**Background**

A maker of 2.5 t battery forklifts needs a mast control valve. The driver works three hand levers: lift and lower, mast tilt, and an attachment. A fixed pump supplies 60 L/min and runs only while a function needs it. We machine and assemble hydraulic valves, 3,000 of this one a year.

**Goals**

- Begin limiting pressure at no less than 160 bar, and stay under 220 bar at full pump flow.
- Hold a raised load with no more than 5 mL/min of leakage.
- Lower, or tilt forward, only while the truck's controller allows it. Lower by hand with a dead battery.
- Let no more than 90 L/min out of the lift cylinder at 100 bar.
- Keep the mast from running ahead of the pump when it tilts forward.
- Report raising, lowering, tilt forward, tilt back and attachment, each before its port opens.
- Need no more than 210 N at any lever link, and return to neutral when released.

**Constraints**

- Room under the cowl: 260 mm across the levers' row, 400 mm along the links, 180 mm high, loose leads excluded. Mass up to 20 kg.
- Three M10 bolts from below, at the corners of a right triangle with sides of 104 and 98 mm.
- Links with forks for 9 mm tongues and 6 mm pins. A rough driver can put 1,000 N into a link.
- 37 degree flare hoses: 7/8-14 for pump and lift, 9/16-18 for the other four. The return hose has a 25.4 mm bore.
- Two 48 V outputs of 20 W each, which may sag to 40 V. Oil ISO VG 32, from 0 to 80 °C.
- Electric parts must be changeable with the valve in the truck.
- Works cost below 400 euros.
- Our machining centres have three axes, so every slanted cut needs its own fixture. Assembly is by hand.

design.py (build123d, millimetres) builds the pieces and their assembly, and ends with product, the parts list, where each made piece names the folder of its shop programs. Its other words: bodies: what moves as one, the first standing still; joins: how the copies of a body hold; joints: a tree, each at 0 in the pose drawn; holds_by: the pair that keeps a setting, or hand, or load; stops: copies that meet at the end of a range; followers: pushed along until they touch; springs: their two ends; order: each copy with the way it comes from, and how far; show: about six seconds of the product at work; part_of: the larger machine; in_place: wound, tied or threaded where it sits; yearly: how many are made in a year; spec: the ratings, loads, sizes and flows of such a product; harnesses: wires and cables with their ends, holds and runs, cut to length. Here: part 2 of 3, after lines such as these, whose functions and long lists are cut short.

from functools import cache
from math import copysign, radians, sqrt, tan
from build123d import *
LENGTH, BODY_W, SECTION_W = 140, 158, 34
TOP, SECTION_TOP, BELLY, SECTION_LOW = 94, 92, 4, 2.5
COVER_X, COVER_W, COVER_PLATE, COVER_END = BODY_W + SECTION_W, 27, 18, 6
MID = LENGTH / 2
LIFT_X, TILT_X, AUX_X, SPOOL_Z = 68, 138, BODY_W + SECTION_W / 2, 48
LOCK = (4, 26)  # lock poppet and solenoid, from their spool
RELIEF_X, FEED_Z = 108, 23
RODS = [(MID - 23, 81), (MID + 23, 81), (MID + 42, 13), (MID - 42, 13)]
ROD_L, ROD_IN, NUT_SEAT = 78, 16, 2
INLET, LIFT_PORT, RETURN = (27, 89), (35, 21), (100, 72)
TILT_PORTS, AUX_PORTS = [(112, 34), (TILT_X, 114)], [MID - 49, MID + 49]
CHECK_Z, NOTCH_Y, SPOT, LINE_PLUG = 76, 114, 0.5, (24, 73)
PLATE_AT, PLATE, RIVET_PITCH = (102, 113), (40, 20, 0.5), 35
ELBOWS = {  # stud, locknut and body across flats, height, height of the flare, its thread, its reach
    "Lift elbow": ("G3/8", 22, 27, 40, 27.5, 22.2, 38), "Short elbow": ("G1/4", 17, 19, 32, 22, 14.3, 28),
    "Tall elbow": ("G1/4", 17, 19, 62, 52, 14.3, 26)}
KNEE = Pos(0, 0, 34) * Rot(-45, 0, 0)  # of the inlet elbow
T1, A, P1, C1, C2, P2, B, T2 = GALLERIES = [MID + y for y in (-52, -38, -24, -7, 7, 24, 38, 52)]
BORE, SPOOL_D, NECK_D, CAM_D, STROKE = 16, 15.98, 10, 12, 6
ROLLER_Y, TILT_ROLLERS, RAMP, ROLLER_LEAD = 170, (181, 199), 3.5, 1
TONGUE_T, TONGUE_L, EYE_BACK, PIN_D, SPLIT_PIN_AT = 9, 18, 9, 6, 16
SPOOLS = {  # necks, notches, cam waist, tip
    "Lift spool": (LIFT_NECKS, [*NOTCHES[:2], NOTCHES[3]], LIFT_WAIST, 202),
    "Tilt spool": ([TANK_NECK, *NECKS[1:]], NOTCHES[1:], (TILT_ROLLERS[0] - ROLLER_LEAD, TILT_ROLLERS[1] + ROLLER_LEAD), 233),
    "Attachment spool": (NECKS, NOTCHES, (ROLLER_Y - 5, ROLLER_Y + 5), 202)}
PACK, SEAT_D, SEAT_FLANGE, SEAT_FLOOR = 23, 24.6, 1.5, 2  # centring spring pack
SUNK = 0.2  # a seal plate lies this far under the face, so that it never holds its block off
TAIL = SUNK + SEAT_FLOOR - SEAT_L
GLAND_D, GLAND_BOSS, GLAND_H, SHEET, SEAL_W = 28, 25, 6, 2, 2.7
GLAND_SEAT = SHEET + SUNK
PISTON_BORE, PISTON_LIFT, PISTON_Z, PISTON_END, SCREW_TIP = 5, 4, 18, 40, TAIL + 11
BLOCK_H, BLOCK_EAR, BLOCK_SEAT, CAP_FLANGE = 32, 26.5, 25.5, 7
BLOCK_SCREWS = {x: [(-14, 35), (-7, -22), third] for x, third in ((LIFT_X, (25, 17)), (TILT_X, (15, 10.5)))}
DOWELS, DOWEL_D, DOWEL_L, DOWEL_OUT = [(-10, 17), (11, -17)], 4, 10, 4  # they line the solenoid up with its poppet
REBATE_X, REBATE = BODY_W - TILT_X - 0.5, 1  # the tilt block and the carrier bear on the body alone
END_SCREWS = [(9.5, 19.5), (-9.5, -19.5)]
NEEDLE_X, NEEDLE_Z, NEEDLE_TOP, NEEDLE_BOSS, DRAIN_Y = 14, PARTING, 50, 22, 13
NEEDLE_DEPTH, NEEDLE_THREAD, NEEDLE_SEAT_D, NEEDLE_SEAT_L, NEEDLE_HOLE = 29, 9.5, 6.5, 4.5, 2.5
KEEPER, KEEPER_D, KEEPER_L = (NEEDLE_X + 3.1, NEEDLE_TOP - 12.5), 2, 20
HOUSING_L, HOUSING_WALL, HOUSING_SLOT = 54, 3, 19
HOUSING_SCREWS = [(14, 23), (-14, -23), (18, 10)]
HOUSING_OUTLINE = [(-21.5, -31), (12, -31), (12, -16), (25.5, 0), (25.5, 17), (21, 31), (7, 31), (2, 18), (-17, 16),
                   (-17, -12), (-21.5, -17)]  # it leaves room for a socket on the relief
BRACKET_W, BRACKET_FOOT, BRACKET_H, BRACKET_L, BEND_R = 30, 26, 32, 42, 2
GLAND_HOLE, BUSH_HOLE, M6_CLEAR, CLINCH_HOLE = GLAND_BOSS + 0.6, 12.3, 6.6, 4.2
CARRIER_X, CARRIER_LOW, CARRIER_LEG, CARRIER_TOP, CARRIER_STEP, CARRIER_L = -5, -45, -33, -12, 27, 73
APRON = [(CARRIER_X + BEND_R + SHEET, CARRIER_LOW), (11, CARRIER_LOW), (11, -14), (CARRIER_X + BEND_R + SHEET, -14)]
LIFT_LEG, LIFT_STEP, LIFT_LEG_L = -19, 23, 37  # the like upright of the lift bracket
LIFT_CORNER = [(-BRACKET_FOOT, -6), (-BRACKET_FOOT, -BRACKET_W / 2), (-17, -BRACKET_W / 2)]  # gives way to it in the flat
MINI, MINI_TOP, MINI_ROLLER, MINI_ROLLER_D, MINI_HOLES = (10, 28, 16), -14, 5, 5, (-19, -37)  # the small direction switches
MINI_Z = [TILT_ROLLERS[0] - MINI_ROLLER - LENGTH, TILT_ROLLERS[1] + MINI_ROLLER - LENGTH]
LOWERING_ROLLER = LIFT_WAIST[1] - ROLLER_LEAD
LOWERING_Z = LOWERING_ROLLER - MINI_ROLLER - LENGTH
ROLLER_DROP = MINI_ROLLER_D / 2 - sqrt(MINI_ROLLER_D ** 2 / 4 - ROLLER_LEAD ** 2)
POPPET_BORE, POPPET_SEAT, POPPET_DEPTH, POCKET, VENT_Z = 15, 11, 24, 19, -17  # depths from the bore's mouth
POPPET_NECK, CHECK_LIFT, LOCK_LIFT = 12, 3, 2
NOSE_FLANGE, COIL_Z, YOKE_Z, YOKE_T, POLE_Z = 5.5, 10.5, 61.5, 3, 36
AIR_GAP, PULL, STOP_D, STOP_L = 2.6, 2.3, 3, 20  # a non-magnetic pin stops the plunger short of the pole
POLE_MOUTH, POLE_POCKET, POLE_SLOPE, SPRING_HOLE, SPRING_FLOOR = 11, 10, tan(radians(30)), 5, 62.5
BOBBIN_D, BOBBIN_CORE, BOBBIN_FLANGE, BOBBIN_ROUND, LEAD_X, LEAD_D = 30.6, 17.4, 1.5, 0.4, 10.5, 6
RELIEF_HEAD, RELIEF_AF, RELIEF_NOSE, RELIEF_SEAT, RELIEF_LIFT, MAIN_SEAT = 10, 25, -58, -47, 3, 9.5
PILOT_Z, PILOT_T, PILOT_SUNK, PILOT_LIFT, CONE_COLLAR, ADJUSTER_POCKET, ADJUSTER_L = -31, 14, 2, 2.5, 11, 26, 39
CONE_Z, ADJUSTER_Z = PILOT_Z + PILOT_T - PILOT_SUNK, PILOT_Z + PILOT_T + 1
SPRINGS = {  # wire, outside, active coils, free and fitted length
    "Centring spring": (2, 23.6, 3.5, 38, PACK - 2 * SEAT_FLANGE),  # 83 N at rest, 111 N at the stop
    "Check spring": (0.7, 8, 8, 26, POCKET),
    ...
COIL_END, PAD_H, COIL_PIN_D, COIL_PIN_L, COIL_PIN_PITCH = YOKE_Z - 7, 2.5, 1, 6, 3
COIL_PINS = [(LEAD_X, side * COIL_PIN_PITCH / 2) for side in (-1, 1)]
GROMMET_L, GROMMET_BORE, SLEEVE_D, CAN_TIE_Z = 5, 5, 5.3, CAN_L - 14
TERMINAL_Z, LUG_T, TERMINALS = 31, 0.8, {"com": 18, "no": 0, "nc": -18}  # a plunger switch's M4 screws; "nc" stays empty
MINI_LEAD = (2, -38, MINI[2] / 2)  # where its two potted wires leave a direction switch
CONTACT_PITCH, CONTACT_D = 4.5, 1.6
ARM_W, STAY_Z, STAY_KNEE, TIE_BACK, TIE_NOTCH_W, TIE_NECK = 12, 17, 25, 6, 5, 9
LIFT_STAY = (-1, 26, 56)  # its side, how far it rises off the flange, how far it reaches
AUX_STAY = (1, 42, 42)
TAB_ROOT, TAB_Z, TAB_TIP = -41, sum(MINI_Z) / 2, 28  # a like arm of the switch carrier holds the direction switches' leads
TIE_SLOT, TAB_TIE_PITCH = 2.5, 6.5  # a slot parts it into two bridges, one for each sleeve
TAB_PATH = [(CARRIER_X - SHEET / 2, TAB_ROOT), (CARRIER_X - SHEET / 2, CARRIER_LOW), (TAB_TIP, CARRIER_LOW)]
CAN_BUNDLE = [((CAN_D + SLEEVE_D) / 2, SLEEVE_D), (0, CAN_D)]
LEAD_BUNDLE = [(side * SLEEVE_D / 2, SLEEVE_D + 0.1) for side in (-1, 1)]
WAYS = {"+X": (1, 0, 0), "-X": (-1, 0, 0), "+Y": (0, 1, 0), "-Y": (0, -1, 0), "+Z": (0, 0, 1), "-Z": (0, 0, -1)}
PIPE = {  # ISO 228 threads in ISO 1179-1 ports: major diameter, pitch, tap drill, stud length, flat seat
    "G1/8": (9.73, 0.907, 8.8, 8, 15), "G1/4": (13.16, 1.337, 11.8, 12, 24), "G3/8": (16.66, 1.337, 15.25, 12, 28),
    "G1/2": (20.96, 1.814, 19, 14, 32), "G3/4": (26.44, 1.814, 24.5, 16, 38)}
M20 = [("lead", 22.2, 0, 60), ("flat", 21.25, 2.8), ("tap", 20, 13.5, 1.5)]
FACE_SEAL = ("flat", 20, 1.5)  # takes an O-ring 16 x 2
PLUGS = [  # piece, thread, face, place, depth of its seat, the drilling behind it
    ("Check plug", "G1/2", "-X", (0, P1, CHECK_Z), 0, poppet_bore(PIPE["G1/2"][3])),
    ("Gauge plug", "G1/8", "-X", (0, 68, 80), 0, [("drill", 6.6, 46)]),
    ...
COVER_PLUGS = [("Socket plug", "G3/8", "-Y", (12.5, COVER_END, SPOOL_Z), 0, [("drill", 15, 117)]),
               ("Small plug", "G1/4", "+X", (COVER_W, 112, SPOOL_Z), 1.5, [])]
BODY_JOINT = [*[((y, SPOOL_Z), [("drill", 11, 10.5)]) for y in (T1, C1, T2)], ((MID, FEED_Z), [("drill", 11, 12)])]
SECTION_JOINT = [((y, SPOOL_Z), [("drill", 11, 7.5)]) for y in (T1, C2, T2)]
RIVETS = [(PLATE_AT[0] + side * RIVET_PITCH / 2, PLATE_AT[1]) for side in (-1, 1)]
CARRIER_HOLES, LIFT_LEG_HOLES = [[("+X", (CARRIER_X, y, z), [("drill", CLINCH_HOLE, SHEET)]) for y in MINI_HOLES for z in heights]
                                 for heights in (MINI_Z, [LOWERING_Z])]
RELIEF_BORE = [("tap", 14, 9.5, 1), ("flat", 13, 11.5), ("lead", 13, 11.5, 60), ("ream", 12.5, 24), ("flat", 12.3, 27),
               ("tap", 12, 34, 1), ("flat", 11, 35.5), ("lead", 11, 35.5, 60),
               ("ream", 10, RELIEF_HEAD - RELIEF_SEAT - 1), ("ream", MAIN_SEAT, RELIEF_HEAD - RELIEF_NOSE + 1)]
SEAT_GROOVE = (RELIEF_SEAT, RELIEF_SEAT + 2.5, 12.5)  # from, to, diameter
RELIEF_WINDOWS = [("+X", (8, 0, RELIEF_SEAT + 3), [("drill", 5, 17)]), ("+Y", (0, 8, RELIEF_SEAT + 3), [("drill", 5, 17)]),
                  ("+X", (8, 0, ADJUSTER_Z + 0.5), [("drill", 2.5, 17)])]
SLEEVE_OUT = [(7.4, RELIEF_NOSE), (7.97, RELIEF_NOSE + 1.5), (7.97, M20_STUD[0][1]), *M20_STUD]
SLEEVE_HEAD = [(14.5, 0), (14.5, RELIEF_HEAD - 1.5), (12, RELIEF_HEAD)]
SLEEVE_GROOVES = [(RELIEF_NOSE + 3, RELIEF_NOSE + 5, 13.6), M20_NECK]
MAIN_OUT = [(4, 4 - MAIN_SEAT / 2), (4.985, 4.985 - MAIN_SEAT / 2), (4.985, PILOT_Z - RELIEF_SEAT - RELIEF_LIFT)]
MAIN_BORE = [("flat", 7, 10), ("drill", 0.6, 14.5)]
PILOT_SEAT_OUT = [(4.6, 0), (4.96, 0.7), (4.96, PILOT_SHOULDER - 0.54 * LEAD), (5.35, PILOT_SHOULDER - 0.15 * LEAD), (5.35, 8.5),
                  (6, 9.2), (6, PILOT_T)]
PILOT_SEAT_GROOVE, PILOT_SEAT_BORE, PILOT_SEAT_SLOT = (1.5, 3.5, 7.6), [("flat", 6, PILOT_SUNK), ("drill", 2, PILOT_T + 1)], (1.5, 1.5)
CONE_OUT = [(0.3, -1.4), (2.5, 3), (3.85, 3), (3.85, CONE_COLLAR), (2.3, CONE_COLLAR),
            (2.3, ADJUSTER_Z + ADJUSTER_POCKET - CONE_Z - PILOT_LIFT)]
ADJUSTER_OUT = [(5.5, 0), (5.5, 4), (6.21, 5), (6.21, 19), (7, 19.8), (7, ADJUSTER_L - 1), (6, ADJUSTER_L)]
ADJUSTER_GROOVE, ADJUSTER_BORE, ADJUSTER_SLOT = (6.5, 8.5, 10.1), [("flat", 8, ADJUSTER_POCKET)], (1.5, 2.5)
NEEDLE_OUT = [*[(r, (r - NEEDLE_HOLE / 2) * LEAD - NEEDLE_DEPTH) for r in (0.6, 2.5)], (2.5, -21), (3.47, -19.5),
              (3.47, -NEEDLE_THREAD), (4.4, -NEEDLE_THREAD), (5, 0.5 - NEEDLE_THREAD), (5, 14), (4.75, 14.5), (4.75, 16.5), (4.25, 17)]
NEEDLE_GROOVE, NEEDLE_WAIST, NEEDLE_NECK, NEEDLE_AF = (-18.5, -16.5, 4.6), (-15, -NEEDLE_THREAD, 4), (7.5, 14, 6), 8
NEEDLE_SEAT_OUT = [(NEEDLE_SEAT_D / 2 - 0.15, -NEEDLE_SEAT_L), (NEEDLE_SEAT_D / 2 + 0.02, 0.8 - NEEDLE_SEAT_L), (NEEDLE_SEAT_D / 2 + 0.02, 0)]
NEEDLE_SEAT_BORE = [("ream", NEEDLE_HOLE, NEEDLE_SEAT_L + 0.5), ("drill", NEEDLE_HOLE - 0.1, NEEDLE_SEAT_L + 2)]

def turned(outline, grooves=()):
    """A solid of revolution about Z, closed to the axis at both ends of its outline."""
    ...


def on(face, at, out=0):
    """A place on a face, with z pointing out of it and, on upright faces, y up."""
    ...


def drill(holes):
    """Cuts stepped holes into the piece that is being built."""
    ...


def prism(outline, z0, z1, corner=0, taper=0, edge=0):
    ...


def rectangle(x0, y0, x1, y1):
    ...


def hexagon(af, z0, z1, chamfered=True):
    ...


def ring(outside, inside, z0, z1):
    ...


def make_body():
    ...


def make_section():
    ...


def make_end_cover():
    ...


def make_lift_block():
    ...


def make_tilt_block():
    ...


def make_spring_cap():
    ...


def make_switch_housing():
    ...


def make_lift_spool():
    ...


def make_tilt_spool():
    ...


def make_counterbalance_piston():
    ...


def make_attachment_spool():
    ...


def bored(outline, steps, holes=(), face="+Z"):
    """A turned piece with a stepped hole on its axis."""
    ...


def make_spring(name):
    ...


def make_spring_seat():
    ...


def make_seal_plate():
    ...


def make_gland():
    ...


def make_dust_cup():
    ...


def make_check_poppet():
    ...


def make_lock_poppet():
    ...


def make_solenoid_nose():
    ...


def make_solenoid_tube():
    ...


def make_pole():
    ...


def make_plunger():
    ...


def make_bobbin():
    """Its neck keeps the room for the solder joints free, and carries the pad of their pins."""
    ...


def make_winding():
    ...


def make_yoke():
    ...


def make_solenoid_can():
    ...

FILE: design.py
def make_lowering_screw():
    head, top = NEEDLE_NECK[1], NEEDLE_OUT[-1][1]
    with BuildPart() as screw:
        add(turned(NEEDLE_OUT, [NEEDLE_GROOVE, NEEDLE_WAIST, NEEDLE_NECK]))
        with BuildSketch(Plane.XY.offset(head)):
            Circle(NEEDLE_AF)
            RegularPolygon(NEEDLE_AF / 2, 6, major_radius=False, mode=Mode.SUBTRACT)
        extrude(amount=top - head, mode=Mode.SUBTRACT)
    return screw.part


def make_needle_seat():
    return bored(NEEDLE_SEAT_OUT, NEEDLE_SEAT_BORE)


# ---- Pilot-operated relief cartridge
def make_relief_sleeve():
    with BuildPart() as sleeve:
        add(turned([*SLEEVE_OUT, *SLEEVE_HEAD], SLEEVE_GROOVES))
        add(hexagon(RELIEF_AF, RELIEF_NOSE, RELIEF_HEAD, False), mode=Mode.INTERSECT)
        drill([("+Z", (0, 0, RELIEF_HEAD), RELIEF_BORE), *RELIEF_WINDOWS])
        add(turned([(SEAT_GROOVE[2] / 2, z) for z in SEAT_GROOVE[:2]]), mode=Mode.SUBTRACT)
    return sleeve.part


def make_relief_poppet():
    return bored(MAIN_OUT, MAIN_BORE)


def slotted(outline, groove, bore, slot):
    """A bored screw with an O-ring groove and a screwdriver slot."""
    with BuildPart() as screw:
        add(turned(outline, [groove]))
        drill([bore])
        with Locations((0, 0, outline[-1][1])):
            Box(BORE, slot[0], 2 * slot[1], mode=Mode.SUBTRACT)
    return screw.part


def make_pilot_seat():
    return slotted(PILOT_SEAT_OUT, PILOT_SEAT_GROOVE, ("+Z", (0, 0, PILOT_T), PILOT_SEAT_BORE), PILOT_SEAT_SLOT)


def make_pilot_cone():
    return turned(CONE_OUT)


def make_adjuster():
    return slotted(ADJUSTER_OUT, ADJUSTER_GROOVE, ("-Z", (0, 0, 0), ADJUSTER_BORE), ADJUSTER_SLOT)


# ---- Sheet metal
def angle_strip(plane, foot, bend, leg, width):
    """A strip that lies on the face from foot to bend, and there turns up."""
    with BuildPart() as strip:
        with BuildSketch(plane) as side:
            Polygon((foot, 0), (bend, 0), (bend, leg), (bend - SHEET, leg), (bend - SHEET, SHEET), (foot, SHEET), align=None)
            fillet(side.vertices().sort_by_distance((bend, 0, 0))[0], BEND_R + SHEET)
            fillet(side.vertices().sort_by_distance((bend - SHEET, SHEET, 0))[0], BEND_R)
        extrude(amount=width)
    return strip.part


def tie_notches(slot):
    """They keep a cable tie in its place on an arm that runs along x."""
    with BuildSketch() as notches:
        with GridLocations(0, TIE_NECK + TIE_NOTCH_W, 1, 2):
            RectangleRounded(TIE_NOTCH_W, TIE_NOTCH_W, 0.5)
        if slot:
            RectangleRounded(TIE_NOTCH_W, slot, 0.5)
    return notches.sketch


def tie_arm(z, path, slot=0):
    """A strip that is bent along a path at that height, and ends along x."""
    (tip, high), plane = path[-1], Plane.XY.offset(z)
    with BuildPart() as arm:
        with BuildSketch(plane):
            with BuildLine():
                FilletPolyline(*path, radius=BEND_R + SHEET / 2)
            trace(line_width=SHEET)
        extrude(amount=ARM_W / 2, both=True)
        fillet(arm.edges().filter_by(Axis.Y).group_by(Axis.X)[-1 if tip > 0 else 0], SHEET)
        with BuildSketch(plane * Pos(tip - copysign(TIE_BACK, tip), high) * Rot(90, 0, 0)):
            add(tie_notches(slot))
        extrude(amount=SHEET, both=True, mode=Mode.SUBTRACT)
    return arm.part


def stay_path(side, rise, reach):
    flange = BRACKET_H - SHEET / 2
    return [(side * x, flange + y) for x, y in ((BRACKET_W / 2, 0), (STAY_KNEE, 0), (STAY_KNEE, rise), (reach, rise))]


def make_switch_bracket(stay=AUX_STAY):
    with BuildPart() as bracket:
        add(angle_strip(Plane.YZ.offset(-BRACKET_W / 2), -BRACKET_FOOT, BRACKET_H, BRACKET_L, BRACKET_W))
        Hole(GLAND_HOLE / 2, SHEET)
        with Locations(*END_SCREWS):
            Hole(M6_CLEAR / 2, SHEET)
        drill([("+Y", (0, BRACKET_H, ROLLER_Y - LENGTH), [("flat", BUSH_HOLE, SHEET)])])
        add(tie_arm(STAY_Z, stay_path(*stay)))
    return bracket.part


def carrier_foot():
    with BuildSketch() as foot:
        Polygon(*HOUSING_OUTLINE, align=None)
        fillet(foot.vertices(), 6)
        Polygon(*APRON, align=None)
        split(bisect_by=Plane.YZ.offset(-REBATE_X))
        Circle(GLAND_HOLE / 2, mode=Mode.SUBTRACT)
        with Locations(*HOUSING_SCREWS):
            Circle(M6_CLEAR / 2, mode=Mode.SUBTRACT)
    return foot.sketch


def upright(root, step, length):
    """It is bent up from an apron, and above step widens toward the spool to carry direction switches."""
    return [angle_strip(Plane(on("+Y", (0, CARRIER_LOW, 0))), 0, SHEET - CARRIER_X, length, root - CARRIER_LOW),
            Plane.YZ * prism(rectangle(root, step, CARRIER_TOP, length), CARRIER_X - SHEET, CARRIER_X)]


def make_switch_carrier():
    with BuildPart() as carrier:
        extrude(carrier_foot(), SHEET)
        add(upright(CARRIER_LEG, CARRIER_STEP, CARRIER_L))
        with Locations((CARRIER_X, TAB_ROOT, TAB_Z)):  # frees the tab's bend
            Box(ARM_W, ARM_W, ARM_W + 2 * SHEET, align=(Align.CENTER, Align.MAX, Align.CENTER), mode=Mode.SUBTRACT)
        add(tie_arm(TAB_Z, TAB_PATH, TIE_SLOT))
        drill(CARRIER_HOLES)
    return carrier.part


def make_lift_bracket():
    with BuildPart() as bracket:
        add([Rot(0, 0, -90) * make_switch_bracket(LIFT_STAY), prism(APRON, 0, SHEET), *upright(LIFT_LEG, LIFT_STEP, LIFT_LEG_L)])
        add(prism(LIFT_CORNER, 0, SHEET), mode=Mode.SUBTRACT)
        drill(LIFT_LEG_HOLES)
    return bracket.part


def make_name_plate():
    with BuildPart() as plate:
        with BuildSketch():
            RectangleRounded(*PLATE[:2], 1.5)
            with GridLocations(RIVET_PITCH, 0, 2, 1):
                Circle(1.4, mode=Mode.SUBTRACT)
        extrude(amount=PLATE[2])
    return plate.part


# ---- Bought parts
def make_o_ring(bore, cord):
    with BuildPart() as seal:
        Torus((bore + cord) / 2, cord / 2)
    return seal.part


def make_pin(d, length):
    return turned([(0.4 * d, 0), (d / 2, 0.1 * d), (d / 2, length - 0.1 * d), (0.4 * d, length)])


def socketed(outline, key):
    with BuildPart() as piece:
        add(turned(outline))
        add(hexagon(key, outline[-1][1] - 0.66 * key, outline[-1][1], False), mode=Mode.SUBTRACT)
    return piece.part


def make_socket_screw(length):
    return socketed([(3, -length), (3, 0), (5, 0), (5, 5.4), (4.5, 6)], 5)


def make_spool_screw():
    shoulder = STROKE + 2 * SEAT_FLOOR
    return socketed([(3, -11), (3, 0), (4, 0), (4, shoulder), (6.5, shoulder), (6.5, shoulder + 5.5)], 4)


def make_pan_screw(d, length, head, high):
    with BuildPart() as screw:
        add(turned([(d / 2, -length), (d / 2, 0), (head / 2, 0), (head / 2, high)]))
        fillet(screw.edges().sort_by(Axis.Z)[-1], 0.55 * high)
        with Locations((0, 0, high)), PolarLocations(0, 2, angular_range=180):
            Box(d, d / 6, high, mode=Mode.SUBTRACT)
    return screw.part


def make_nut(d, af, high, depth=None):
    with BuildPart() as nut:
        add(hexagon(af, 0, high))
        Hole(d / 2, depth)
    return nut.part


def stud(size):
    d, _, _, length, _ = PIPE[size]
    return [(d / 2, -length), (d / 2, 0)]


def make_hex_plug(size, af, high):
    with BuildPart() as plug:
        add(turned([*stud(size), (af / 2, 0), (af / 2, 1.5)]))
        add(hexagon(af, 1.5, high))
    return plug.part


def make_socket_plug(size, head, key):
    return socketed([*stud(size), (head / 2, 0), (head / 2, 3.2), (head / 2 - 0.8, 4)], key)


def flare(d, start, tip):
    """An SAE J514 37 degree male end with a thread of diameter d."""
    return [(0.43 * d, start), (0.43 * d, tip - 0.9 * d), (d / 2, tip - 0.85 * d), (d / 2, tip - 0.35 * d),
            (0.43 * d, tip - 0.3 * d), (0.43 * d, tip - 0.18 * d), (0.3 * d, tip)]


def make_union():
    with BuildPart() as union:
        add([turned(stud("G1/4")), hexagon(19, 0, 10), turned(flare(14.3, 10, 27))])
        Hole(3.75)
    return union.part


def make_elbow(name):
    size, nut, af, high, axis, thread, reach = ELBOWS[name]
    bore = 0.6 * PIPE[size][0] - 0.5
    with BuildPart() as elbow:
        add([turned([*stud(size), (nut / 2 + 1, 0), (nut / 2 + 1, 1), (nut / 2 - 2, 1), (nut / 2 - 2, 11)]),
             hexagon(nut, 1, 9), hexagon(af, 11, high)])
        add(on("-Y", (0, 0, axis)) * turned(flare(thread, 0, reach)))
        drill([("-Z", (0, 0, -15), [("drill", bore, axis + 17)]), ("-Y", (0, -reach, axis), [("drill", bore + 0.5, reach)])])
    return elbow.part


def make_inlet_elbow():
    with BuildPart() as elbow:
        add(turned([(10, 13), (12.3, 15), (12.3, 34)]))
        with Locations(KNEE):
            Sphere(12.5)
        Box(22.5, 100, 100, mode=Mode.INTERSECT)  # the spanner flats
        add([turned([*stud("G1/2"), (15, 0), (15, 1.5), (10, 1.5), (10, 13)]), hexagon(27, 1.5, 11), KNEE * turned(flare(22.2, 0, 28))])
        drill([("-Z", (0, 0, -15), [("drill", 13, 51)])])
        add(KNEE * turned([(6, -2), (6, 28)]), mode=Mode.SUBTRACT)
    return elbow.part


def make_hose_stub():
    with BuildPart() as stub:
        add([turned([*stud("G3/4"), (12.7, 0), (12.7, 44), (13.6, 45), (13.6, 50), (12, 53)]), hexagon(32, 0, 14)])
        Hole(10)
    return stub.part


def make_shipping_cap(d):
    with BuildPart() as cap:
        add(turned([(d / 2 + 1.2, -0.85 * d), (d / 2 + 1, -0.3 * d), (0.43 * d + 1, -0.25 * d), (0.43 * d + 1, -0.12 * d),
                    (0.27 * d, 2)]))
        with BuildSketch(Plane.XY.offset(-0.85 * d)):
            RegularPolygon(d / 2 + 3.2, 12)
        extrude(amount=5)
        add(turned(flare(d, -d, 0)), mode=Mode.SUBTRACT)
    return cap.part


def make_link_pin():
    with BuildPart() as pin:
        add(turned([(2.4, -20), (PIN_D / 2, -19), (PIN_D / 2, 0), (5, 0), (5, 1.4), (4.4, 2)]))
        drill([("+Y", (0, PIN_D / 2, -SPLIT_PIN_AT), [("flat", 1.6, PIN_D)])])
    return pin.part


def make_split_pin():
    with BuildPart() as pin:
        Cylinder(0.77, 12)
        with Locations((0, 0, 7.4)):
            Torus(1.6, 0.5, rotation=(90, 0, 0))
    return pin.part


def make_drive_rivet():
    with BuildPart() as rivet:
        add(turned([(1.29, -5), (1.29, 0), (2.3, 0), (2.3, 1.6)]))
        fillet(rivet.edges().sort_by(Axis.Z)[-1], 1.3)
    return rivet.part


def make_limit_switch():
    """Its M12 bush points down through the panel at z = 0."""
    with BuildPart() as switch:
        add([prism(rectangle(-8.7, -24.5, 8.7, 24.5), 7, TERMINAL_Z, 1.5), turned([(6, -11), (6, 7)])])
        with Locations(*[(0, y, TERMINAL_Z + LUG_T * (pole != "nc")) for pole, y in TERMINALS.items()]):
            add(make_pan_screw(4, 1, 7, 3))
        drill([("-Z", (0, 0, -11), [("flat", 9, 12)]), *[("+X", (8.7, y, 24), [("flat", 4.2, 18)]) for y in (-12.7, 12.7)]])
    return switch.part


def make_roller_plunger(d, wide, stem, length):
    """The roller touches its cam at z = 0."""
    with BuildPart() as plunger:
        add(turned([(stem / 2, 0.3 * d), (stem / 2, length)]))
        with Locations((0, 0, d / 2)):
            Cylinder(d / 2, wide, rotation=(0, 90, 0))
    return plunger.part


def make_direction_switch():
    with BuildPart() as switch:
        with Locations((0, MINI_TOP - MINI[1] / 2)):
            Box(*MINI)
        drill([("+Y", (0, MINI_TOP, MINI_ROLLER), [("flat", 3.6, 6)]),
               *[("+X", (MINI[0] / 2, y, 0), [("flat", 3.2, MINI[0])]) for y in MINI_HOLES]])
    return switch.part


def make_connector(wide, high, length, columns, rows, key=0):
    """The wires enter at z = 0. A rib in the mouth, key off the middle, lets only its own mate in."""
    with BuildPart() as plug:
        for start, end, less in ((0, 0.4, 2), (0.4, 0.7, 0.8), (0.7, 1, 0)):
            with BuildSketch(Plane.XY.offset(start * length)):
                RectangleRounded(wide - 2 * less, high - 2 * less, 3)
            extrude(amount=(end - start) * length)
        add(prism(rectangle(-4, 0, 4, high / 2 + 3), 0.65 * length, 0.95 * length, 1))
        with BuildSketch(Plane.XY.offset(length)):
            RectangleRounded(wide - 3, high - 3, 2)
            with GridLocations(CONTACT_PITCH, CONTACT_PITCH, columns, rows):
                Circle(CONTACT_D / 2, mode=Mode.SUBTRACT)
            with Locations((key, 1.5 - high / 2)):
                Rectangle(1.5, 3, mode=Mode.SUBTRACT)
        extrude(amount=-12, mode=Mode.SUBTRACT)
    return plug.part


def make_grommet():
    r = LEAD_D / 2
    return bored([(r + 0.25, 0), (r + 0.25, YOKE_T), (r, YOKE_T), (r, GROMMET_L)], [("flat", GROMMET_BORE, GROMMET_L)])


def make_cable_tie(rounds, head, waisted=False):
    """Drawn tight round these; waisted, it sinks in between soft ones. Its head stands on the first, at that angle."""
    x, d = rounds[0]
    with BuildSketch() as bundle:
        for centre, across in rounds:
            with Locations((centre, 0)):
                Circle(across / 2)
        if not waisted:
            make_hull()
    with BuildPart() as tie:
        with BuildSketch():
            make_hull(bundle.edges())
            offset(amount=1)
            with Locations((x, 0)), PolarLocations(d / 2 + 2.75, 1, head):
                RectangleRounded(4.5, 5, 0.8)
            add(bundle.sketch, mode=Mode.SUBTRACT)
        extrude(amount=2, both=True)
    return tie.part


# ---- Places
def front(x, at=(0, 0), out=0):
    return on("-Y", (x, 0, SPOOL_Z), out) * Pos(*at)


def rear(x, at=(0, 0), out=0):
    """The lift spool, its bracket and its switch lie on their side."""
    return on("+Y", (x, LENGTH, SPOOL_Z), out) * Rot(0, 0, -90 * (x == LIFT_X)) * Pos(*at)


def seated(at, top=TOP, turn=0):
    return Pos(*at, top - SPOT) * Rot(0, 0, turn)


def toward(start, end):
    way = Vector(end) - Vector(start)
    return Plane(start, Vector(0, 0, 1).cross(way), way).location


def plugged(name):
    return [Pos(x, 0, 0) * on(face, at, -sunk) for x, plugs in ((0, PLUGS), (COVER_X, COVER_PLUGS))
            for piece, _, face, at, sunk, _ in plugs if piece == name]


def flare_tip(name):
    return on("-Y", (0, -ELBOWS[name][6], ELBOWS[name][4]))


def copies(piece, places, z=0):
    return [place * Pos(0, 0, z) * piece for place in places]


SPOOL_X, LOCKED, SWITCHED = (LIFT_X, TILT_X, AUX_X), (LIFT_X, TILT_X), (LIFT_X, AUX_X)
FRONTS, REARS = [front(x) for x in SPOOL_X], [rear(x) for x in SPOOL_X]
PACKS = [front(x, out=-SUNK) for x in SPOOL_X]
LOCKS, SOLENOIDS = [front(x, LOCK) for x in LOCKED], [front(x, LOCK, BLOCK_H) for x in LOCKED]
TILT_SPOOL, LIFT_BRACKET = rear(TILT_X, out=-LENGTH), on("+Y", (LIFT_X, LENGTH, SPOOL_Z))
CHECKS = [on("-X", (PIPE["G1/2"][3], P1, CHECK_Z)), on("+X", (BODY_W, P1, FEED_Z)), on("+X", (COVER_X, MID, FEED_Z))]
RELIEF = [on("+Y", (RELIEF_X, LENGTH, FEED_Z)) * Rot(0, 0, 30)]
NEEDLE = [Pos(LIFT_X + NEEDLE_X, -NEEDLE_Z, SPOOL_Z + NEEDLE_TOP)]
NUTS = [on("+X", (COVER_X + COVER_PLATE - NUT_SEAT, *at)) for at in RODS]

JOINTS = [on("+X", (x, *at)) for x, joint in ((BODY_W, BODY_JOINT), (COVER_X, SECTION_JOINT)) for at, _ in joint]
EYES = [rear(x, out=tip - EYE_BACK - LENGTH) * on("-X", (-TONGUE_T / 2, 0, 0)) for x, (*_, tip) in zip(SPOOL_X, SPOOLS.values())]
ROLLERS = [rear(x, out=ROLLER_Y - LENGTH) * Rot(-90, 0, 0) for x in SWITCHED]
MINI_SEATS = [*[rear(TILT_X, out=z) for z in MINI_Z], LIFT_BRACKET * Pos(0, 0, LOWERING_Z)]
MINIS = [at * Rot(0, turn, 0) for at, turn in zip(MINI_SEATS, (0, 180, 0))]
MINI_SCREWS = [at * on("+X", (MINI[0] / 2, y, 0)) for at in MINI_SEATS for y in MINI_HOLES]
MINI_ROLLERS = {"back switch": (TILT_X, TILT_ROLLERS[0], SPOOL_Z), "forward switch": (TILT_X, TILT_ROLLERS[1], SPOOL_Z),
                "lowering switch": (LIFT_X, LOWERING_ROLLER, SPOOL_Z)}
COILS = [at * Rot(0, 0, turn) for at, turn in zip(SOLENOIDS, (-35, 20))]
CAN_TIES = [at * Pos(0, 0, CAN_TIE_Z) * turn for at, turn in zip(SOLENOIDS, (Rot(180, 0, -30), Rot(0, 0, 205)))]
HOUSING_HEADS = [rear(TILT_X, at, SHEET + HOUSING_L) for at in HOUSING_SCREWS]
SHORT_ELBOW, TALL_ELBOW = [seated((AUX_X, y), SECTION_TOP, turn) for y, turn in zip(AUX_PORTS, (18, 8))]
LEAD_PLUGS = [((-42, -5, 11.5), (-86, 2, 11.5)), ((-39, -30, 8), (-76, -26, 8))]
TILT_PLUG, WHITE_PLUG = ((-30, 178, 9), (-72, 180, 9)), ((-18, 135, 80), (-55, 118, 74))
LEAD_TIE = toward((44, -38, 13), (54, -41, 15)) * Rot(0, 0, 35)

if __name__ == "__main__":
    o_ring, seat, cartridge_seal = make_o_ring(16, 2), make_spring_seat(), make_o_ring(17.3, 2.2)
    assembly = Compound(children=[
        Location() * make_body(),  # Body-1
        Pos(AUX_X, 0, 0) * make_section(),  # Section-1
        Pos(COVER_X, 0, 0) * make_end_cover(),  # End cover-1
        *copies(o_ring, JOINTS, -FACE_SEAL[2] / 2),  # Face O-ring
        *copies(make_o_ring(17, 2), CHECKS[1:] + LOCKS, FACE_SEAL[2] / 2),  # Poppet O-ring
        *copies(turned([(5, -ROD_L), (5, 0)]), [on("+X", (BODY_W, *at)) for at in RODS], ROD_L - ROD_IN),  # Tie rod
        *copies(ring(20, 10.5, 0, 2), NUTS),  # Rod washer
        *copies(make_nut(10, 16, 8.4), NUTS, 2),  # Rod nut
        rear(LIFT_X, out=-LENGTH) * make_lift_spool(),  # Lift spool-1
        TILT_SPOOL * make_tilt_spool(),  # Tilt spool-1
        TILT_SPOOL * make_counterbalance_piston(),  # Counterbalance piston-1
        TILT_SPOOL * Pos(0, 0, SCREW_TIP) * make_spring("Counterbalance spring"),  # Counterbalance spring-1
        rear(AUX_X, out=-LENGTH) * make_attachment_spool(),  # Attachment spool-1
        *copies(o_ring, FRONTS + REARS, -GLAND_SEAT - SEAL_W / 2),  # Spool O-ring
        *copies(make_seal_plate(), PACKS),  # Seal plate
        *copies(make_gland(), REARS),  # Gland
        *copies(ring(22.15, BORE - 0.4, -4, 0), REARS, GLAND_H),  # Wiper
        rear(LIFT_X, out=SHEET) * make_dust_cup(),  # Dust cup-1
        *copies(seat, PACKS + [at * Pos(0, 0, PACK) * Rot(180, 0, 0) for at in PACKS]),  # Spring seat
        *copies(make_spring("Centring spring"), PACKS, SEAT_FLANGE),  # Centring spring
        *copies(make_spool_screw(), FRONTS, -TAIL),  # Spool screw
        front(LIFT_X) * make_lift_block(),  # Lift block-1
        front(TILT_X) * make_tilt_block(),  # Tilt block-1
        front(AUX_X) * make_spring_cap(),  # Spring cap-1
        *copies(make_socket_screw(35), [front(x, at, BLOCK_SEAT) for x in LOCKED for at in BLOCK_SCREWS[x]]),  # Block screw
        *copies(make_pin(DOWEL_D, DOWEL_L), [front(x, at) for x in LOCKED for at in DOWELS], DOWEL_OUT - DOWEL_L),  # Dowel
        *copies(make_socket_screw(16), [front(AUX_X, at, CAP_FLANGE) for at in END_SCREWS]),  # Cap screw
        *copies(make_check_poppet(), CHECKS),  # Check poppet
        *copies(make_spring("Check spring"), CHECKS, -POCKET),  # Check spring
        *copies(make_lock_poppet(), LOCKS),  # Lock poppet
        *copies(make_plunger(), LOCKS),  # Plunger
        *copies(make_spring("Plunger spring"), LOCKS, SPRING_FLOOR),  # Plunger spring
        *copies(make_pin(STOP_D, STOP_L), LOCKS, SPRING_FLOOR + PULL),  # Stop pin
        *copies(make_solenoid_nose(), [at * Rot(0, 0, 130) for at in SOLENOIDS]),  # Solenoid nose
        *copies(cartridge_seal, SOLENOIDS + RELIEF, -M20[1][2] / 2),  # Cartridge O-ring
        *copies(make_solenoid_tube(), SOLENOIDS),  # Solenoid tube
        *copies(make_pole(), SOLENOIDS),  # Pole
        *copies(make_bobbin(), COILS),  # Bobbin
        *copies(make_pin(COIL_PIN_D, COIL_PIN_L), [coil * Pos(*at) for coil in COILS for at in COIL_PINS], COIL_END),  # Coil pin
        *copies(make_winding(), COILS),  # Winding
        *copies(make_yoke(), COILS, YOKE_Z),  # Yoke
        *copies(make_grommet(), [at * Pos(LEAD_X, 0) for at in COILS], YOKE_Z),  # Grommet
        *copies(make_solenoid_can(), SOLENOIDS),  # Solenoid can
        *copies(make_pan_screw(4, 8, 8, 3.1), SOLENOIDS, YOKE_Z + YOKE_T),  # Coil screw
        *copies(make_lowering_screw(), NEEDLE),  # Lowering screw
        *copies(make_needle_seat(), NEEDLE, -NEEDLE_DEPTH),  # Needle seat
        front(LIFT_X, KEEPER, NEEDLE_Z) * ring(KEEPER_D + 0.04, 1.2, -KEEPER_L / 2, KEEPER_L / 2),  # Keeper pin-1
        *copies(make_nut(10, 16, 5), NEEDLE),  # Lowering locknut
        *copies(make_o_ring(4.5, 1.5), NEEDLE, NEEDLE_GROOVE[0] + 1),  # Needle O-ring
        front(LIFT_X, (NEEDLE_X, DRAIN_Y), -0.58) * make_o_ring(4.5, 1.5),  # Drain O-ring-1
        *copies(make_relief_sleeve(), RELIEF),  # Relief sleeve
        *copies(make_o_ring(13.5, 1.5), RELIEF, SLEEVE_GROOVES[0][0] + 1),  # Sleeve O-ring
        *copies(make_relief_poppet(), RELIEF, RELIEF_SEAT),  # Relief poppet
        *copies(make_spring("Relief spring"), RELIEF, PILOT_Z - SPRINGS["Relief spring"][4]),  # Relief spring
        *copies(make_pilot_seat(), RELIEF, PILOT_Z),  # Pilot seat
        *copies(make_o_ring(7.5, 1.5), RELIEF, PILOT_Z + PILOT_SEAT_GROOVE[0] + 1),  # Seat O-ring
        *copies(make_pilot_cone(), RELIEF, CONE_Z),  # Pilot cone
        *copies(make_spring("Pilot spring"), RELIEF, CONE_Z + CONE_COLLAR),  # Pilot spring
        *copies(make_adjuster(), RELIEF, ADJUSTER_Z),  # Adjuster
        *copies(make_o_ring(10, 1.5), RELIEF, ADJUSTER_Z + ADJUSTER_GROOVE[0] + 1),  # Adjuster O-ring
        *copies(make_nut(14, 19, 6), RELIEF, RELIEF_HEAD),  # Relief locknut
        *copies(make_nut(14, 19, 14, 10), RELIEF, RELIEF_HEAD + 6),  # Relief cap nut
        *copies(make_hex_plug("G1/2", 27, 9), plugged("Check plug")),  # Check plug
        *copies(socketed(stud("G1/8"), 5), plugged("Gauge plug")),  # Gauge plug
        *copies(make_hex_plug("G3/8", 22, 13), plugged("Hex plug")),  # Hex plug
        *copies(make_socket_plug("G3/8", 22, 8), plugged("Socket plug")),  # Socket plug
        *copies(make_socket_plug("G1/4", 18, 6), plugged("Small plug")),  # Small plug
        seated(INLET, turn=-18) * make_inlet_elbow(),  # Inlet elbow-1
        seated(RETURN, turn=-15) * make_hose_stub(),  # Hose stub-1
        *copies(make_union(), map(seated, TILT_PORTS)),  # Union
        seated(LIFT_PORT) * make_elbow("Lift elbow"),  # Lift elbow-1
        SHORT_ELBOW * make_elbow("Short elbow"),  # Short elbow-1
        TALL_ELBOW * make_elbow("Tall elbow"),  # Tall elbow-1
        seated(LIFT_PORT) * flare_tip("Lift elbow") * make_shipping_cap(22.2),  # Large shipping cap-1
        SHORT_ELBOW * flare_tip("Short elbow") * make_shipping_cap(14.3),  # Small shipping cap-1
        Pos(*PLATE_AT, TOP) * make_name_plate(),  # Name plate-1
        *copies(make_drive_rivet(), [Pos(*at, TOP) for at in RIVETS], PLATE[2]),  # Drive rivet
        LIFT_BRACKET * make_lift_bracket(),  # Lift bracket-1
        rear(AUX_X) * make_switch_bracket(),  # Switch bracket-1
        *copies(make_pan_screw(6, 10, 12, 4.6), [rear(x, at, SHEET) for x in SWITCHED for at in END_SCREWS]),  # Bracket screw
        *copies(make_limit_switch(), ROLLERS, BRACKET_H),  # Limit switch
        *copies(make_roller_plunger(11, 4, 8.9, 22), ROLLERS, CAM_D / 2),  # Limit roller
        *copies(make_nut(12, 16, 2.5), [at * Pos(0, 0, z) for z in (0, -SHEET - 2.5) for at in ROLLERS], BRACKET_H),  # Panel nut
        rear(TILT_X) * make_switch_carrier(),  # Switch carrier-1
        *copies(make_direction_switch(), MINIS),  # Direction switch
        *copies(make_roller_plunger(MINI_ROLLER_D, 2, 3.5, 9), [on("-Z", at) for at in MINI_ROLLERS.values()], SPOOL_D / 2 - ROLLER_DROP),  # Direction roller
        *copies(ring(6.3, 3, 0, 1.5) + ring(CLINCH_HOLE, 3, -0.9, 0), [at * Rot(180, 0, 0) for at in MINI_SCREWS], MINI[0] + SHEET),  # Clinch nut
        *copies(ring(7, 3.2, 0, 0.5), MINI_SCREWS),  # Switch washer
        *copies(make_pan_screw(3, 14, 5.6, 2.4), MINI_SCREWS, 0.5),  # Switch screw
        rear(TILT_X, out=SHEET) * make_switch_housing(),  # Switch housing-1
        *copies(ring(12, 6.4, 0, 1.6), HOUSING_HEADS),  # Housing washer
        *copies(ring(11.8, 6.1, 0, 1.6), HOUSING_HEADS, 1.6),  # Lock washer
        *copies(make_socket_screw(70), HOUSING_HEADS, 3.2),  # Housing screw
        *copies(make_link_pin(), EYES),  # Link pin
        *copies(make_split_pin(), [at * on("+Y", (0, 0, -SPLIT_PIN_AT)) for at in EYES]),  # Split pin
        toward(*LEAD_PLUGS[0]) * Rot(0, 0, 180) * make_connector(17, 16, 40, 2, 1, -3),  # Solenoid connector-1
        toward(*LEAD_PLUGS[1]) * make_connector(17, 16, 40, 2, 1, 3),  # Tilt solenoid connector-1
        toward(*TILT_PLUG) * make_connector(24, 18, 42, 3, 2),  # Tilt connector-1
        toward(*WHITE_PLUG) * make_connector(20, 14, 42, 2, 2),  # White connector-1
        *copies(make_cable_tie(CAN_BUNDLE, -45), CAN_TIES),  # Can tie
        LEAD_TIE * make_cable_tie(LEAD_BUNDLE, 200, waisted=True),  # Lead tie-1
    ])


# ---- The product
def each(piece, *numbers):
    return [f"{piece}-{n}" for n in numbers]


def made(material, finish, *names):
    return {name: {"folder": name.lower().replace(" ", "_"), "material": material, "finish": finish} for name in names}


def bought(name, finish, material="steel", **more):
    return {"bought": name, "finish": finish, "material": material, **more}


def thread(d, pitch, start, end, male=True, place=Location()):
    start, end = [tuple((place * Pos(0, 0, z)).position) for z in (start, end)]
    return {"male": male, "d": d, "pitch": pitch, "from": start, "to": end}


def tapped(holes):
    return [thread(step[1], step[3], 0, -step[2], False, on(face, at)) for face, at, steps in holes for step in steps
            if step[0] == "tap"]


def fitting(name, size, finish, *threads, **more):
    # The ISO 1179-2 or -3 seal under its collar comes with it, and is not drawn
    d, pitch, _, length, _ = PIPE[size]
    return bought(f"{name}, {size} stud with captive NBR seal", finish, threads=[thread(d, pitch, 0, -length), *threads], **more)


def flare_thread(d, **where):
    return thread(d, {22.2: 1.814, 14.3: 1.411}[d], -0.35 * d, -0.85 * d, **where)


def put(way, travel, *steps):
    return [{"put": [step] if isinstance(step, str) else step, "from": WAYS[way], "travel": travel} for step in steps]


def group(name, first, *steps):
    return {"group": name, "steps": [{"put": [first]}, *steps]}


def switch_unit(plate, switches, screws):
    """It is built aside, and slid on with its rollers held just under the spool."""
    return [group(plate, f"{plate}-1", *put("+X", 5, each("Clinch nut", *screws)),
                  *put("-X", 20, *[[f"Direction switch-{n}", f"Direction roller-{n}"] for n in switches],
                       each("Switch washer", *screws), each("Switch screw", *screws))),
            {"put": [f"@{plate}"], "path": [[0, 0, -0.25], [0, 100, 0]]}]


def point(place, z=0):
    return tuple((place * Pos(0, 0, z)).position)


def slide(name, place, low, high, **more):
    return {"name": name, "type": "slide", "on": "valve", "moves": name, "at": point(place),
            "axis": tuple(place.z_axis.direction), "range": [low, high], **more}


def stop(joint, at, *between):
    return {"joint": joint, "at": at, "between": between}


def spring(copy, place, z, start, end):
    return {"copy": copy, "from": [start, point(place, z)], "to": [end, point(place, z + SPRINGS[copy[:-2]][4])]}


def unlocked(function):
    return {f"{function} solenoid": PULL, f"{function} lock": LOCK_LIFT}


def flow(start, end, opened, shut, bore=6):
    return {"of": "mineral oil", "bar": 180, "in": [*MOUTHS[start], TOP], "out": [*MOUTHS[end], TOP], "bore": bore,
            "open": opened, "shut": shut}


def heading(axis):
    return tuple(axis.direction)


def hold(at, along, **held):
    return {"at": at, "along": along, **held}


def covered(cover, *via):
    return {"via": via, "cover": cover}


def connector(copy, ends, pins, **more):
    place = toward(*ends[::-1])
    return {"on": copy, "drawn": copy, "by": f"Deutsch {pins}", "at": ends[0], "out": heading(place.z_axis), "row": heading(place.x_axis), **more}


def lug(n, pole, out):
    place = ROLLERS[n - 1] * Pos(0, TERMINALS[pole], BRACKET_H + TERMINAL_Z)
    return {"on": f"Limit switch-{n}", "by": "ring M4", "at": point(place), "out": WAYS[out], "row": heading(place.z_axis)}


def stay_tie(x, stay, d):
    tip, high = stay_path(*stay)[-1]
    place = rear(x, (tip - copysign(TIE_BACK, tip), high + (SHEET + d) / 2), STAY_Z)
    return hold(point(place), heading(place.x_axis), tie="Lift bracket-1" if x == LIFT_X else "Switch bracket-1")


def tab_tie(side, d):
    place = rear(TILT_X, (TAB_TIP - TIE_BACK, CARRIER_LOW + (SHEET + d) / 2), TAB_Z + side * TAB_TIE_PITCH / 2)
    return hold(point(place), heading(place.x_axis), tie="Switch carrier-1")


def coil_harness(n, plug, key, sleeve_end, via, tail):
    """Two wires go from the bobbin's pins through the grommet, in a sleeve back along the can, and down to their connector."""
    name, lead, can_tie = LOCK_NAMES[n], COILS[n - 1] * Pos(LEAD_X, 0), f"Can tie-{n}"
    return {
        "name": f"{name.title()} solenoid", "after": f"@solenoid {n}",
        "ends": {"coil": {"on": f"Bobbin-{n}", "by": "solder", "at": point(lead, COIL_END + COIL_PIN_L - 1), "out": WAYS["-Y"],
                          "row": heading(lead.y_axis), "pitch": COIL_PIN_PITCH, "after": f"Winding-{n}"},
                 "plug": connector(plug, LEAD_PLUGS[n - 1], 2, fitted_in_place=True, keyed=f"key {key}, a rib in the mouth")},
        "holds": {"grommet": hold(point(lead, YOKE_Z + GROMMET_L / 2), WAYS["-Y"], by=f"Grommet-{n}"),
                  "can tie": hold(point(CAN_TIES[n - 1] * Pos(CAN_BUNDLE[0][0], 0)), WAYS["+Y"], by=can_tie, after=can_tie),
                  "lead tie": hold(point(LEAD_TIE * Pos(LEAD_BUNDLE[-n][0], 0)), heading(LEAD_TIE.z_axis), by="Lead tie-1", after="Lead tie-1"),
                  "sleeve end": sleeve_end},
        "runs": [["coil", 3.5, "grommet"], covered("sleeve", "grommet", *via, "sleeve end"), ["sleeve end", tail, "plug"]],
        "wires": [[f"{name.upper()}_COIL{pole}", f"coil.{pin}", f"plug.{pin}", "0.75 mm2 yellow", COIL_AMPS] for pin, pole in enumerate("+-", 1)]}


BLACK, YELLOW_ZINC = "#232325 paint", "#b3a263 metal"
FUNCTIONS = dict(enumerate(("lift", "tilt", "attachment"), 1))
LOCK_NAMES = {1: "lift", 2: "tilt"}
ROLLER_BODIES = {"lift switch": ("Limit roller-1", "Lift spool-1"), "attachment switch": ("Limit roller-2", "Attachment spool-1"),
                 "back switch": ("Direction roller-1", "Tilt spool-1"), "forward switch": ("Direction roller-2", "Tilt spool-1"),
                 "lowering switch": ("Direction roller-3", "Lift spool-1")}
MOUTHS = {"pump": INLET, "tank": RETURN, "lift": LIFT_PORT, "tilt back": TILT_PORTS[0], "tilt forward": TILT_PORTS[1],
          "attachment A": (AUX_X, AUX_PORTS[0]), "attachment B": (AUX_X, AUX_PORTS[1])}
# The truck's controller feeds and fuses each 48 V circuit (coils 3 A, switches 1 A) and clamps the coils; none returns through the iron.
# All wires have oil-proof cross-linked insulation, for 150 C on the coils
COIL_AMPS, INPUT_AMPS = 0.33, 0.05
HARNESSES = [
    # A coil's lead turns back in an open loop, not in a sharp fold
    coil_harness(1, "Solenoid connector-1", "A", hold((-14, -10, 12), (-3, 1, 0)),
                 [44, (85, -107, 76), "can tie", 121, (93, -62, 70), (94, -42, 38), (72, -38, 20), "lead tie", 64.5], 28.5),
    coil_harness(2, "Tilt solenoid connector-1", "B", hold((-16, -28, 10), (-9, 0, -1)),
                 [55, (138, -107, 72), "can tie", 119, (117, -62, 58), (100, -46, 30), (72, -45, 18), "lead tie", 61.5, (10, -34, 10)], 23.5),
    {"name": "Pump switches", "after": "White connector-1",
     "ends": {"plug": connector("White connector-1", WHITE_PLUG, 4),
              **{f"{name}_{pole}": lug(n, pole, out) for n, name, out in ((1, "lift", "+Z"), (2, "attachment", "-X")) for pole in ("com", "no")}},
     "holds": {"lift stay": stay_tie(LIFT_X, LIFT_STAY, 4.8), "attachment stay": stay_tie(AUX_X, AUX_STAY, 4),
               "conduit start": hold((17, 157, 114), (2, 0, 1)), "conduit end": hold((104, 157, 138), (8, 0, 1))},
     "runs": [covered("tape", "plug", 46, "lift stay", 20, "conduit start"), covered("conduit 13", "conduit start", 91, "conduit end"),
              covered("tape", "conduit end", 40, "attachment stay"),
              ["lift stay", 62, (-1, 161, 100), "lift_com"], ["lift stay", 70, (-2, 171, 102), "lift_no"],
              ["attachment stay", 32, "attachment_com"], ["attachment stay", 35, "attachment_no"]],
     "wires": [[end.upper(), f"plug.{pin}", f"{end}.1", f"0.5 mm2 {colour}", INPUT_AMPS] for pin, end, colour in (
         (1, "lift_com", "red"), (2, "lift_no", "green"), (3, "attachment_com", "brown"), (4, "attachment_no", "black"))]},
    {"name": "Direction switches", "after": "Tilt connector-1",
     "ends": {"plug": connector("Tilt connector-1", TILT_PLUG, 6, fitted_in_place=True),
              **{name: {"on": f"Direction switch-{n}", "by": "lead", "at": point(at * Pos(MINI_LEAD)), "out": heading(at.z_axis),
                        "row": WAYS["+Z"], "pitch": 2} for n, (name, at) in enumerate(zip(("back", "forward", "lowering"), MINIS), 1)}},
     "holds": {"inner tie": tab_tie(-1, 4.8), "inner end": hold((-18, 180, 12), (6, 3, 2.5)),
               "outer tie": tab_tie(1, 4), "outer end": hold((-21, 186, 16), (4, 4, 3.5))},
     "runs": [covered("sleeve", "forward", 32, (131, 188, 14), "inner tie", 148, (96, 191, 4), (68, 206, 4), (40, 211, 8), (14, 201, 15), "inner end"),
              covered("sleeve", "back", 26.5, "outer tie", 156, (100, 201, 4), (76, 217, 4), (41, 221, 12), (6, 208, 23), "outer end"),
              # The lowering switch's wires go on in the inner sleeve
              covered("sleeve", "lowering", 83, (76, 183, 8), (100, 179, 6), (119, 175, 7), (126, 180, 8), (122, 186, 8), "inner tie"),
              ["inner end", 13, "plug"], ["outer end", 16, "plug"]],
     "wires": [[f"{name.upper()}_{pole}", f"{name}.{k}", f"plug.{pin}", f"0.5 mm2 {colour}", INPUT_AMPS]
               for name, pins in (("forward", (1, 2)), ("lowering", (3, 4)), ("back", (5, 6)))
               for k, pin, pole, colour in zip((1, 2), pins, ("COM", "NO"), ("red", "black"))]}]
PIECES = {
    **made("cast iron GJL-300", BLACK, "Body", "Section", "End cover"),
    **made("aluminium 6061-T6", BLACK, "Lift block", "Tilt block"), **made("aluminium A380", BLACK, "Spring cap"),
    **made("zinc", YELLOW_ZINC, "Switch housing"),
    **made("case-hardening steel 16MnCr5", "chrome", *SPOOLS),
    **made("case-hardening steel 16MnCr5", "blackened steel", "Relief sleeve"), **made("case-hardening steel 16MnCr5", "steel", "Pilot seat"),
    **made("alloy steel 42CrMo4", "steel", "Check poppet", "Lock poppet", "Relief poppet", "Pilot cone", "Needle seat",
           "Counterbalance piston"),
    **made("free-cutting steel 11SMnPb30", "steel", "Plunger"), **made("alloy steel 42CrMo4", "blackened steel", "Lowering screw"),
    **made("free-cutting steel 11SMnPb30", "blackened steel", "Gland", "Spring seat", "Adjuster"),
    **made("mild steel S235", "blackened steel", "Solenoid nose", "Pole"),
    **made("mild steel S235", BLACK, "Solenoid can"), **made("stainless steel 304", "stainless steel", "Solenoid tube"),
    **made("steel DC01", BLACK, "Yoke"), **made("steel DC01", YELLOW_ZINC, "Seal plate"),
    **made("structural steel S355", BLACK, "Switch bracket", "Lift bracket"), **made("structural steel S355", YELLOW_ZINC, "Switch carrier"),
    **made("spring steel", "steel", *SPRINGS), **made("aluminium 5052-H32", "aluminium", "Name plate"),
    **made("PA6-GF30", "black plastic", "Bobbin"), **made("copper winding", "copper", "Winding"),
    **made("rubber NBR", "black rubber", "Dust cup"),
    **{f"{name} O-ring": {"bought": f"ORING {size}", "material": "rubber NBR"} for name, size in (
        ("Face", "16x2"), ("Spool", "16x2"), ("Cartridge", "17.3x2.2"), ("Needle", "4.5x1.5"), ("Drain", "4.5x1.5"),
        ("Sleeve", "13.5x1.5"), ("Adjuster", "10x1.5"), ("Seat", "7.5x1.5"), ("Poppet", "17x2"))},
    # Rod nuts are tightened to 40 Nm, block screws to 11 Nm, and the screws through the zinc housing to 4 Nm
    **{name: {"bought": size, "finish": BLACK} for name, size in (
        ("Tie rod", f"ROD M10x{ROD_L} grade 10.9"), ("Rod washer", "ISO7089 M10"), ("Rod nut", "ISO4032 M10x1.5 class 10"),
        ("Block screw", "ISO4762 M6x35 grade 12.9"), ("Cap screw", "ISO4762 M6x16"), ("Bracket screw", "ISO7045 M6x10"), ("Coil screw", "ISO7045 M4x8"),
        ("Lowering locknut", "ISO4035 M10x1"))},
    **{name: {"bought": size, "finish": YELLOW_ZINC} for name, size in (
        ("Housing screw", "ISO4762 M6x70"), ("Housing washer", "ISO7089 M6"), ("Switch screw", "ISO7045 M3x14"),
        ("Switch washer", "DIN137 M3"), ("Clinch nut", "CLINCH M3"))},
    "Spool screw": bought("shoulder screw ISO 7379 8 x 10, M6", "blackened steel", threads=[thread(6, 1, 0, -11)]),
    "Relief locknut": bought("thin nut M14x1, 19 across flats", BLACK, threads=[thread(14, 1, 0, 6, False)]),
    "Relief cap nut": bought("low cap nut M14x1, 19 across flats", BLACK, threads=[thread(14, 1, 0, 10, False)]),
    "Dowel": {"bought": f"ISO2338 {DOWEL_D}x{DOWEL_L}"},
    "Stop pin": bought(f"ISO2338 {STOP_D}x{STOP_L}", "stainless steel", "stainless steel 316"),
    "Keeper pin": bought(f"slotted spring pin ISO 8752 {KEEPER_D} x {KEEPER_L}", "blackened steel", "spring steel"),
    "Lock washer": bought("spring washer DIN 127 B 6", YELLOW_ZINC, "spring steel"),
    "Panel nut": bought("panel nut M12x1", YELLOW_ZINC, threads=[thread(12, 1, 0, 2.5, False)]),
    "Wiper": bought("metal-cased rod wiper 16 x 22 x 4", "black rubber", "rubber NBR"),
    "Check plug": fitting("hexagon plug", "G1/2", BLACK), "Hex plug": fitting("hexagon plug", "G3/8", BLACK),
    "Socket plug": fitting("socket plug", "G3/8", BLACK), "Small plug": fitting("socket plug", "G1/4", BLACK),
    "Gauge plug": bought("taper socket plug DIN 906 R1/8, coated with sealant", BLACK, threads=[thread(*PIPE["G1/8"][:2], 0, -8)]),
    # The hosted fittings screw into the valve; only their flare threads take the truck's hose nuts
    "Inlet elbow": fitting("45 degree elbow, 7/8-14 flare", "G1/2", "zinc steel",
                           flare_thread(22.2, place=KNEE * Pos(0, 0, 28)), hosted=True),
    "Hose stub": fitting("beaded hose stub 25.4", "G3/4", YELLOW_ZINC),
    "Union": fitting("straight union, 9/16-18 flare", "G1/4", YELLOW_ZINC, flare_thread(14.3, place=Pos(0, 0, 27)), hosted=True),
    **{name: fitting(f"{name.lower()}, SAE J514 flare", size, YELLOW_ZINC, flare_thread(d, place=flare_tip(name)),
                     hosted=name == "Tall elbow")
       for name, (size, *_, d, _) in ELBOWS.items()},
    "Large shipping cap": bought("flare cap 7/8-14", "#f0483e plastic", "LDPE", threads=[flare_thread(22.2, male=False)]),
    "Small shipping cap": bought("flare cap 9/16-18", "#f0483e plastic", "LDPE", threads=[flare_thread(14.3, male=False)]),
    "Drive rivet": bought("round-head grooved pin ISO 8746 2.5 x 5", "zinc steel"),
    "Link pin": bought("clevis pin ISO 2341 B 6 x 20", "zinc steel"), "Split pin": bought("split pin ISO 1234 1.6 x 12", "zinc steel"),
    "Limit switch": bought("roller plunger switch 48 V 5 A", "black plastic", "bakelite", grams=55, threads=[thread(12, 1, 7, -11)]),
    "Limit roller": bought("roller plunger switch 48 V 5 A", "steel"),
    "Direction switch": bought("miniature roller switch 48 V 1 A with two-core lead", "#2fb0b0 plastic", "PBT-GF30"),
    "Direction roller": bought("miniature roller switch 48 V 1 A with two-core lead", "steel"),
    "Solenoid connector": bought("sealed plug connector, 2 way, key A", "#c4c0c2 plastic", "PA6"),
    "Tilt solenoid connector": bought("sealed plug connector, 2 way, key B", "#c4c0c2 plastic", "PA6"),
    "Tilt connector": bought("sealed plug connector, 6 way", "#c4c0c2 plastic", "PA6"),
    "White connector": bought("plug connector, 4 way", "#f0ecdc plastic", "PA6"),
    "Coil pin": bought(f"knurled solder pin {COIL_PIN_D} x {COIL_PIN_L}, tinned", "tin", "brass C260"),
    "Grommet": bought(f"cable sleeve {GROMMET_BORE} x {GROMMET_L} for a {LEAD_D} hole", "black rubber", "rubber NBR"),
    "Can tie": bought("cable tie 4 x 150, heat-stabilised", "black plastic", "PA6", flexible=True),
    "Lead tie": bought("cable tie 4 x 100", "#e8e4cc plastic", "PA6", flexible=True)}
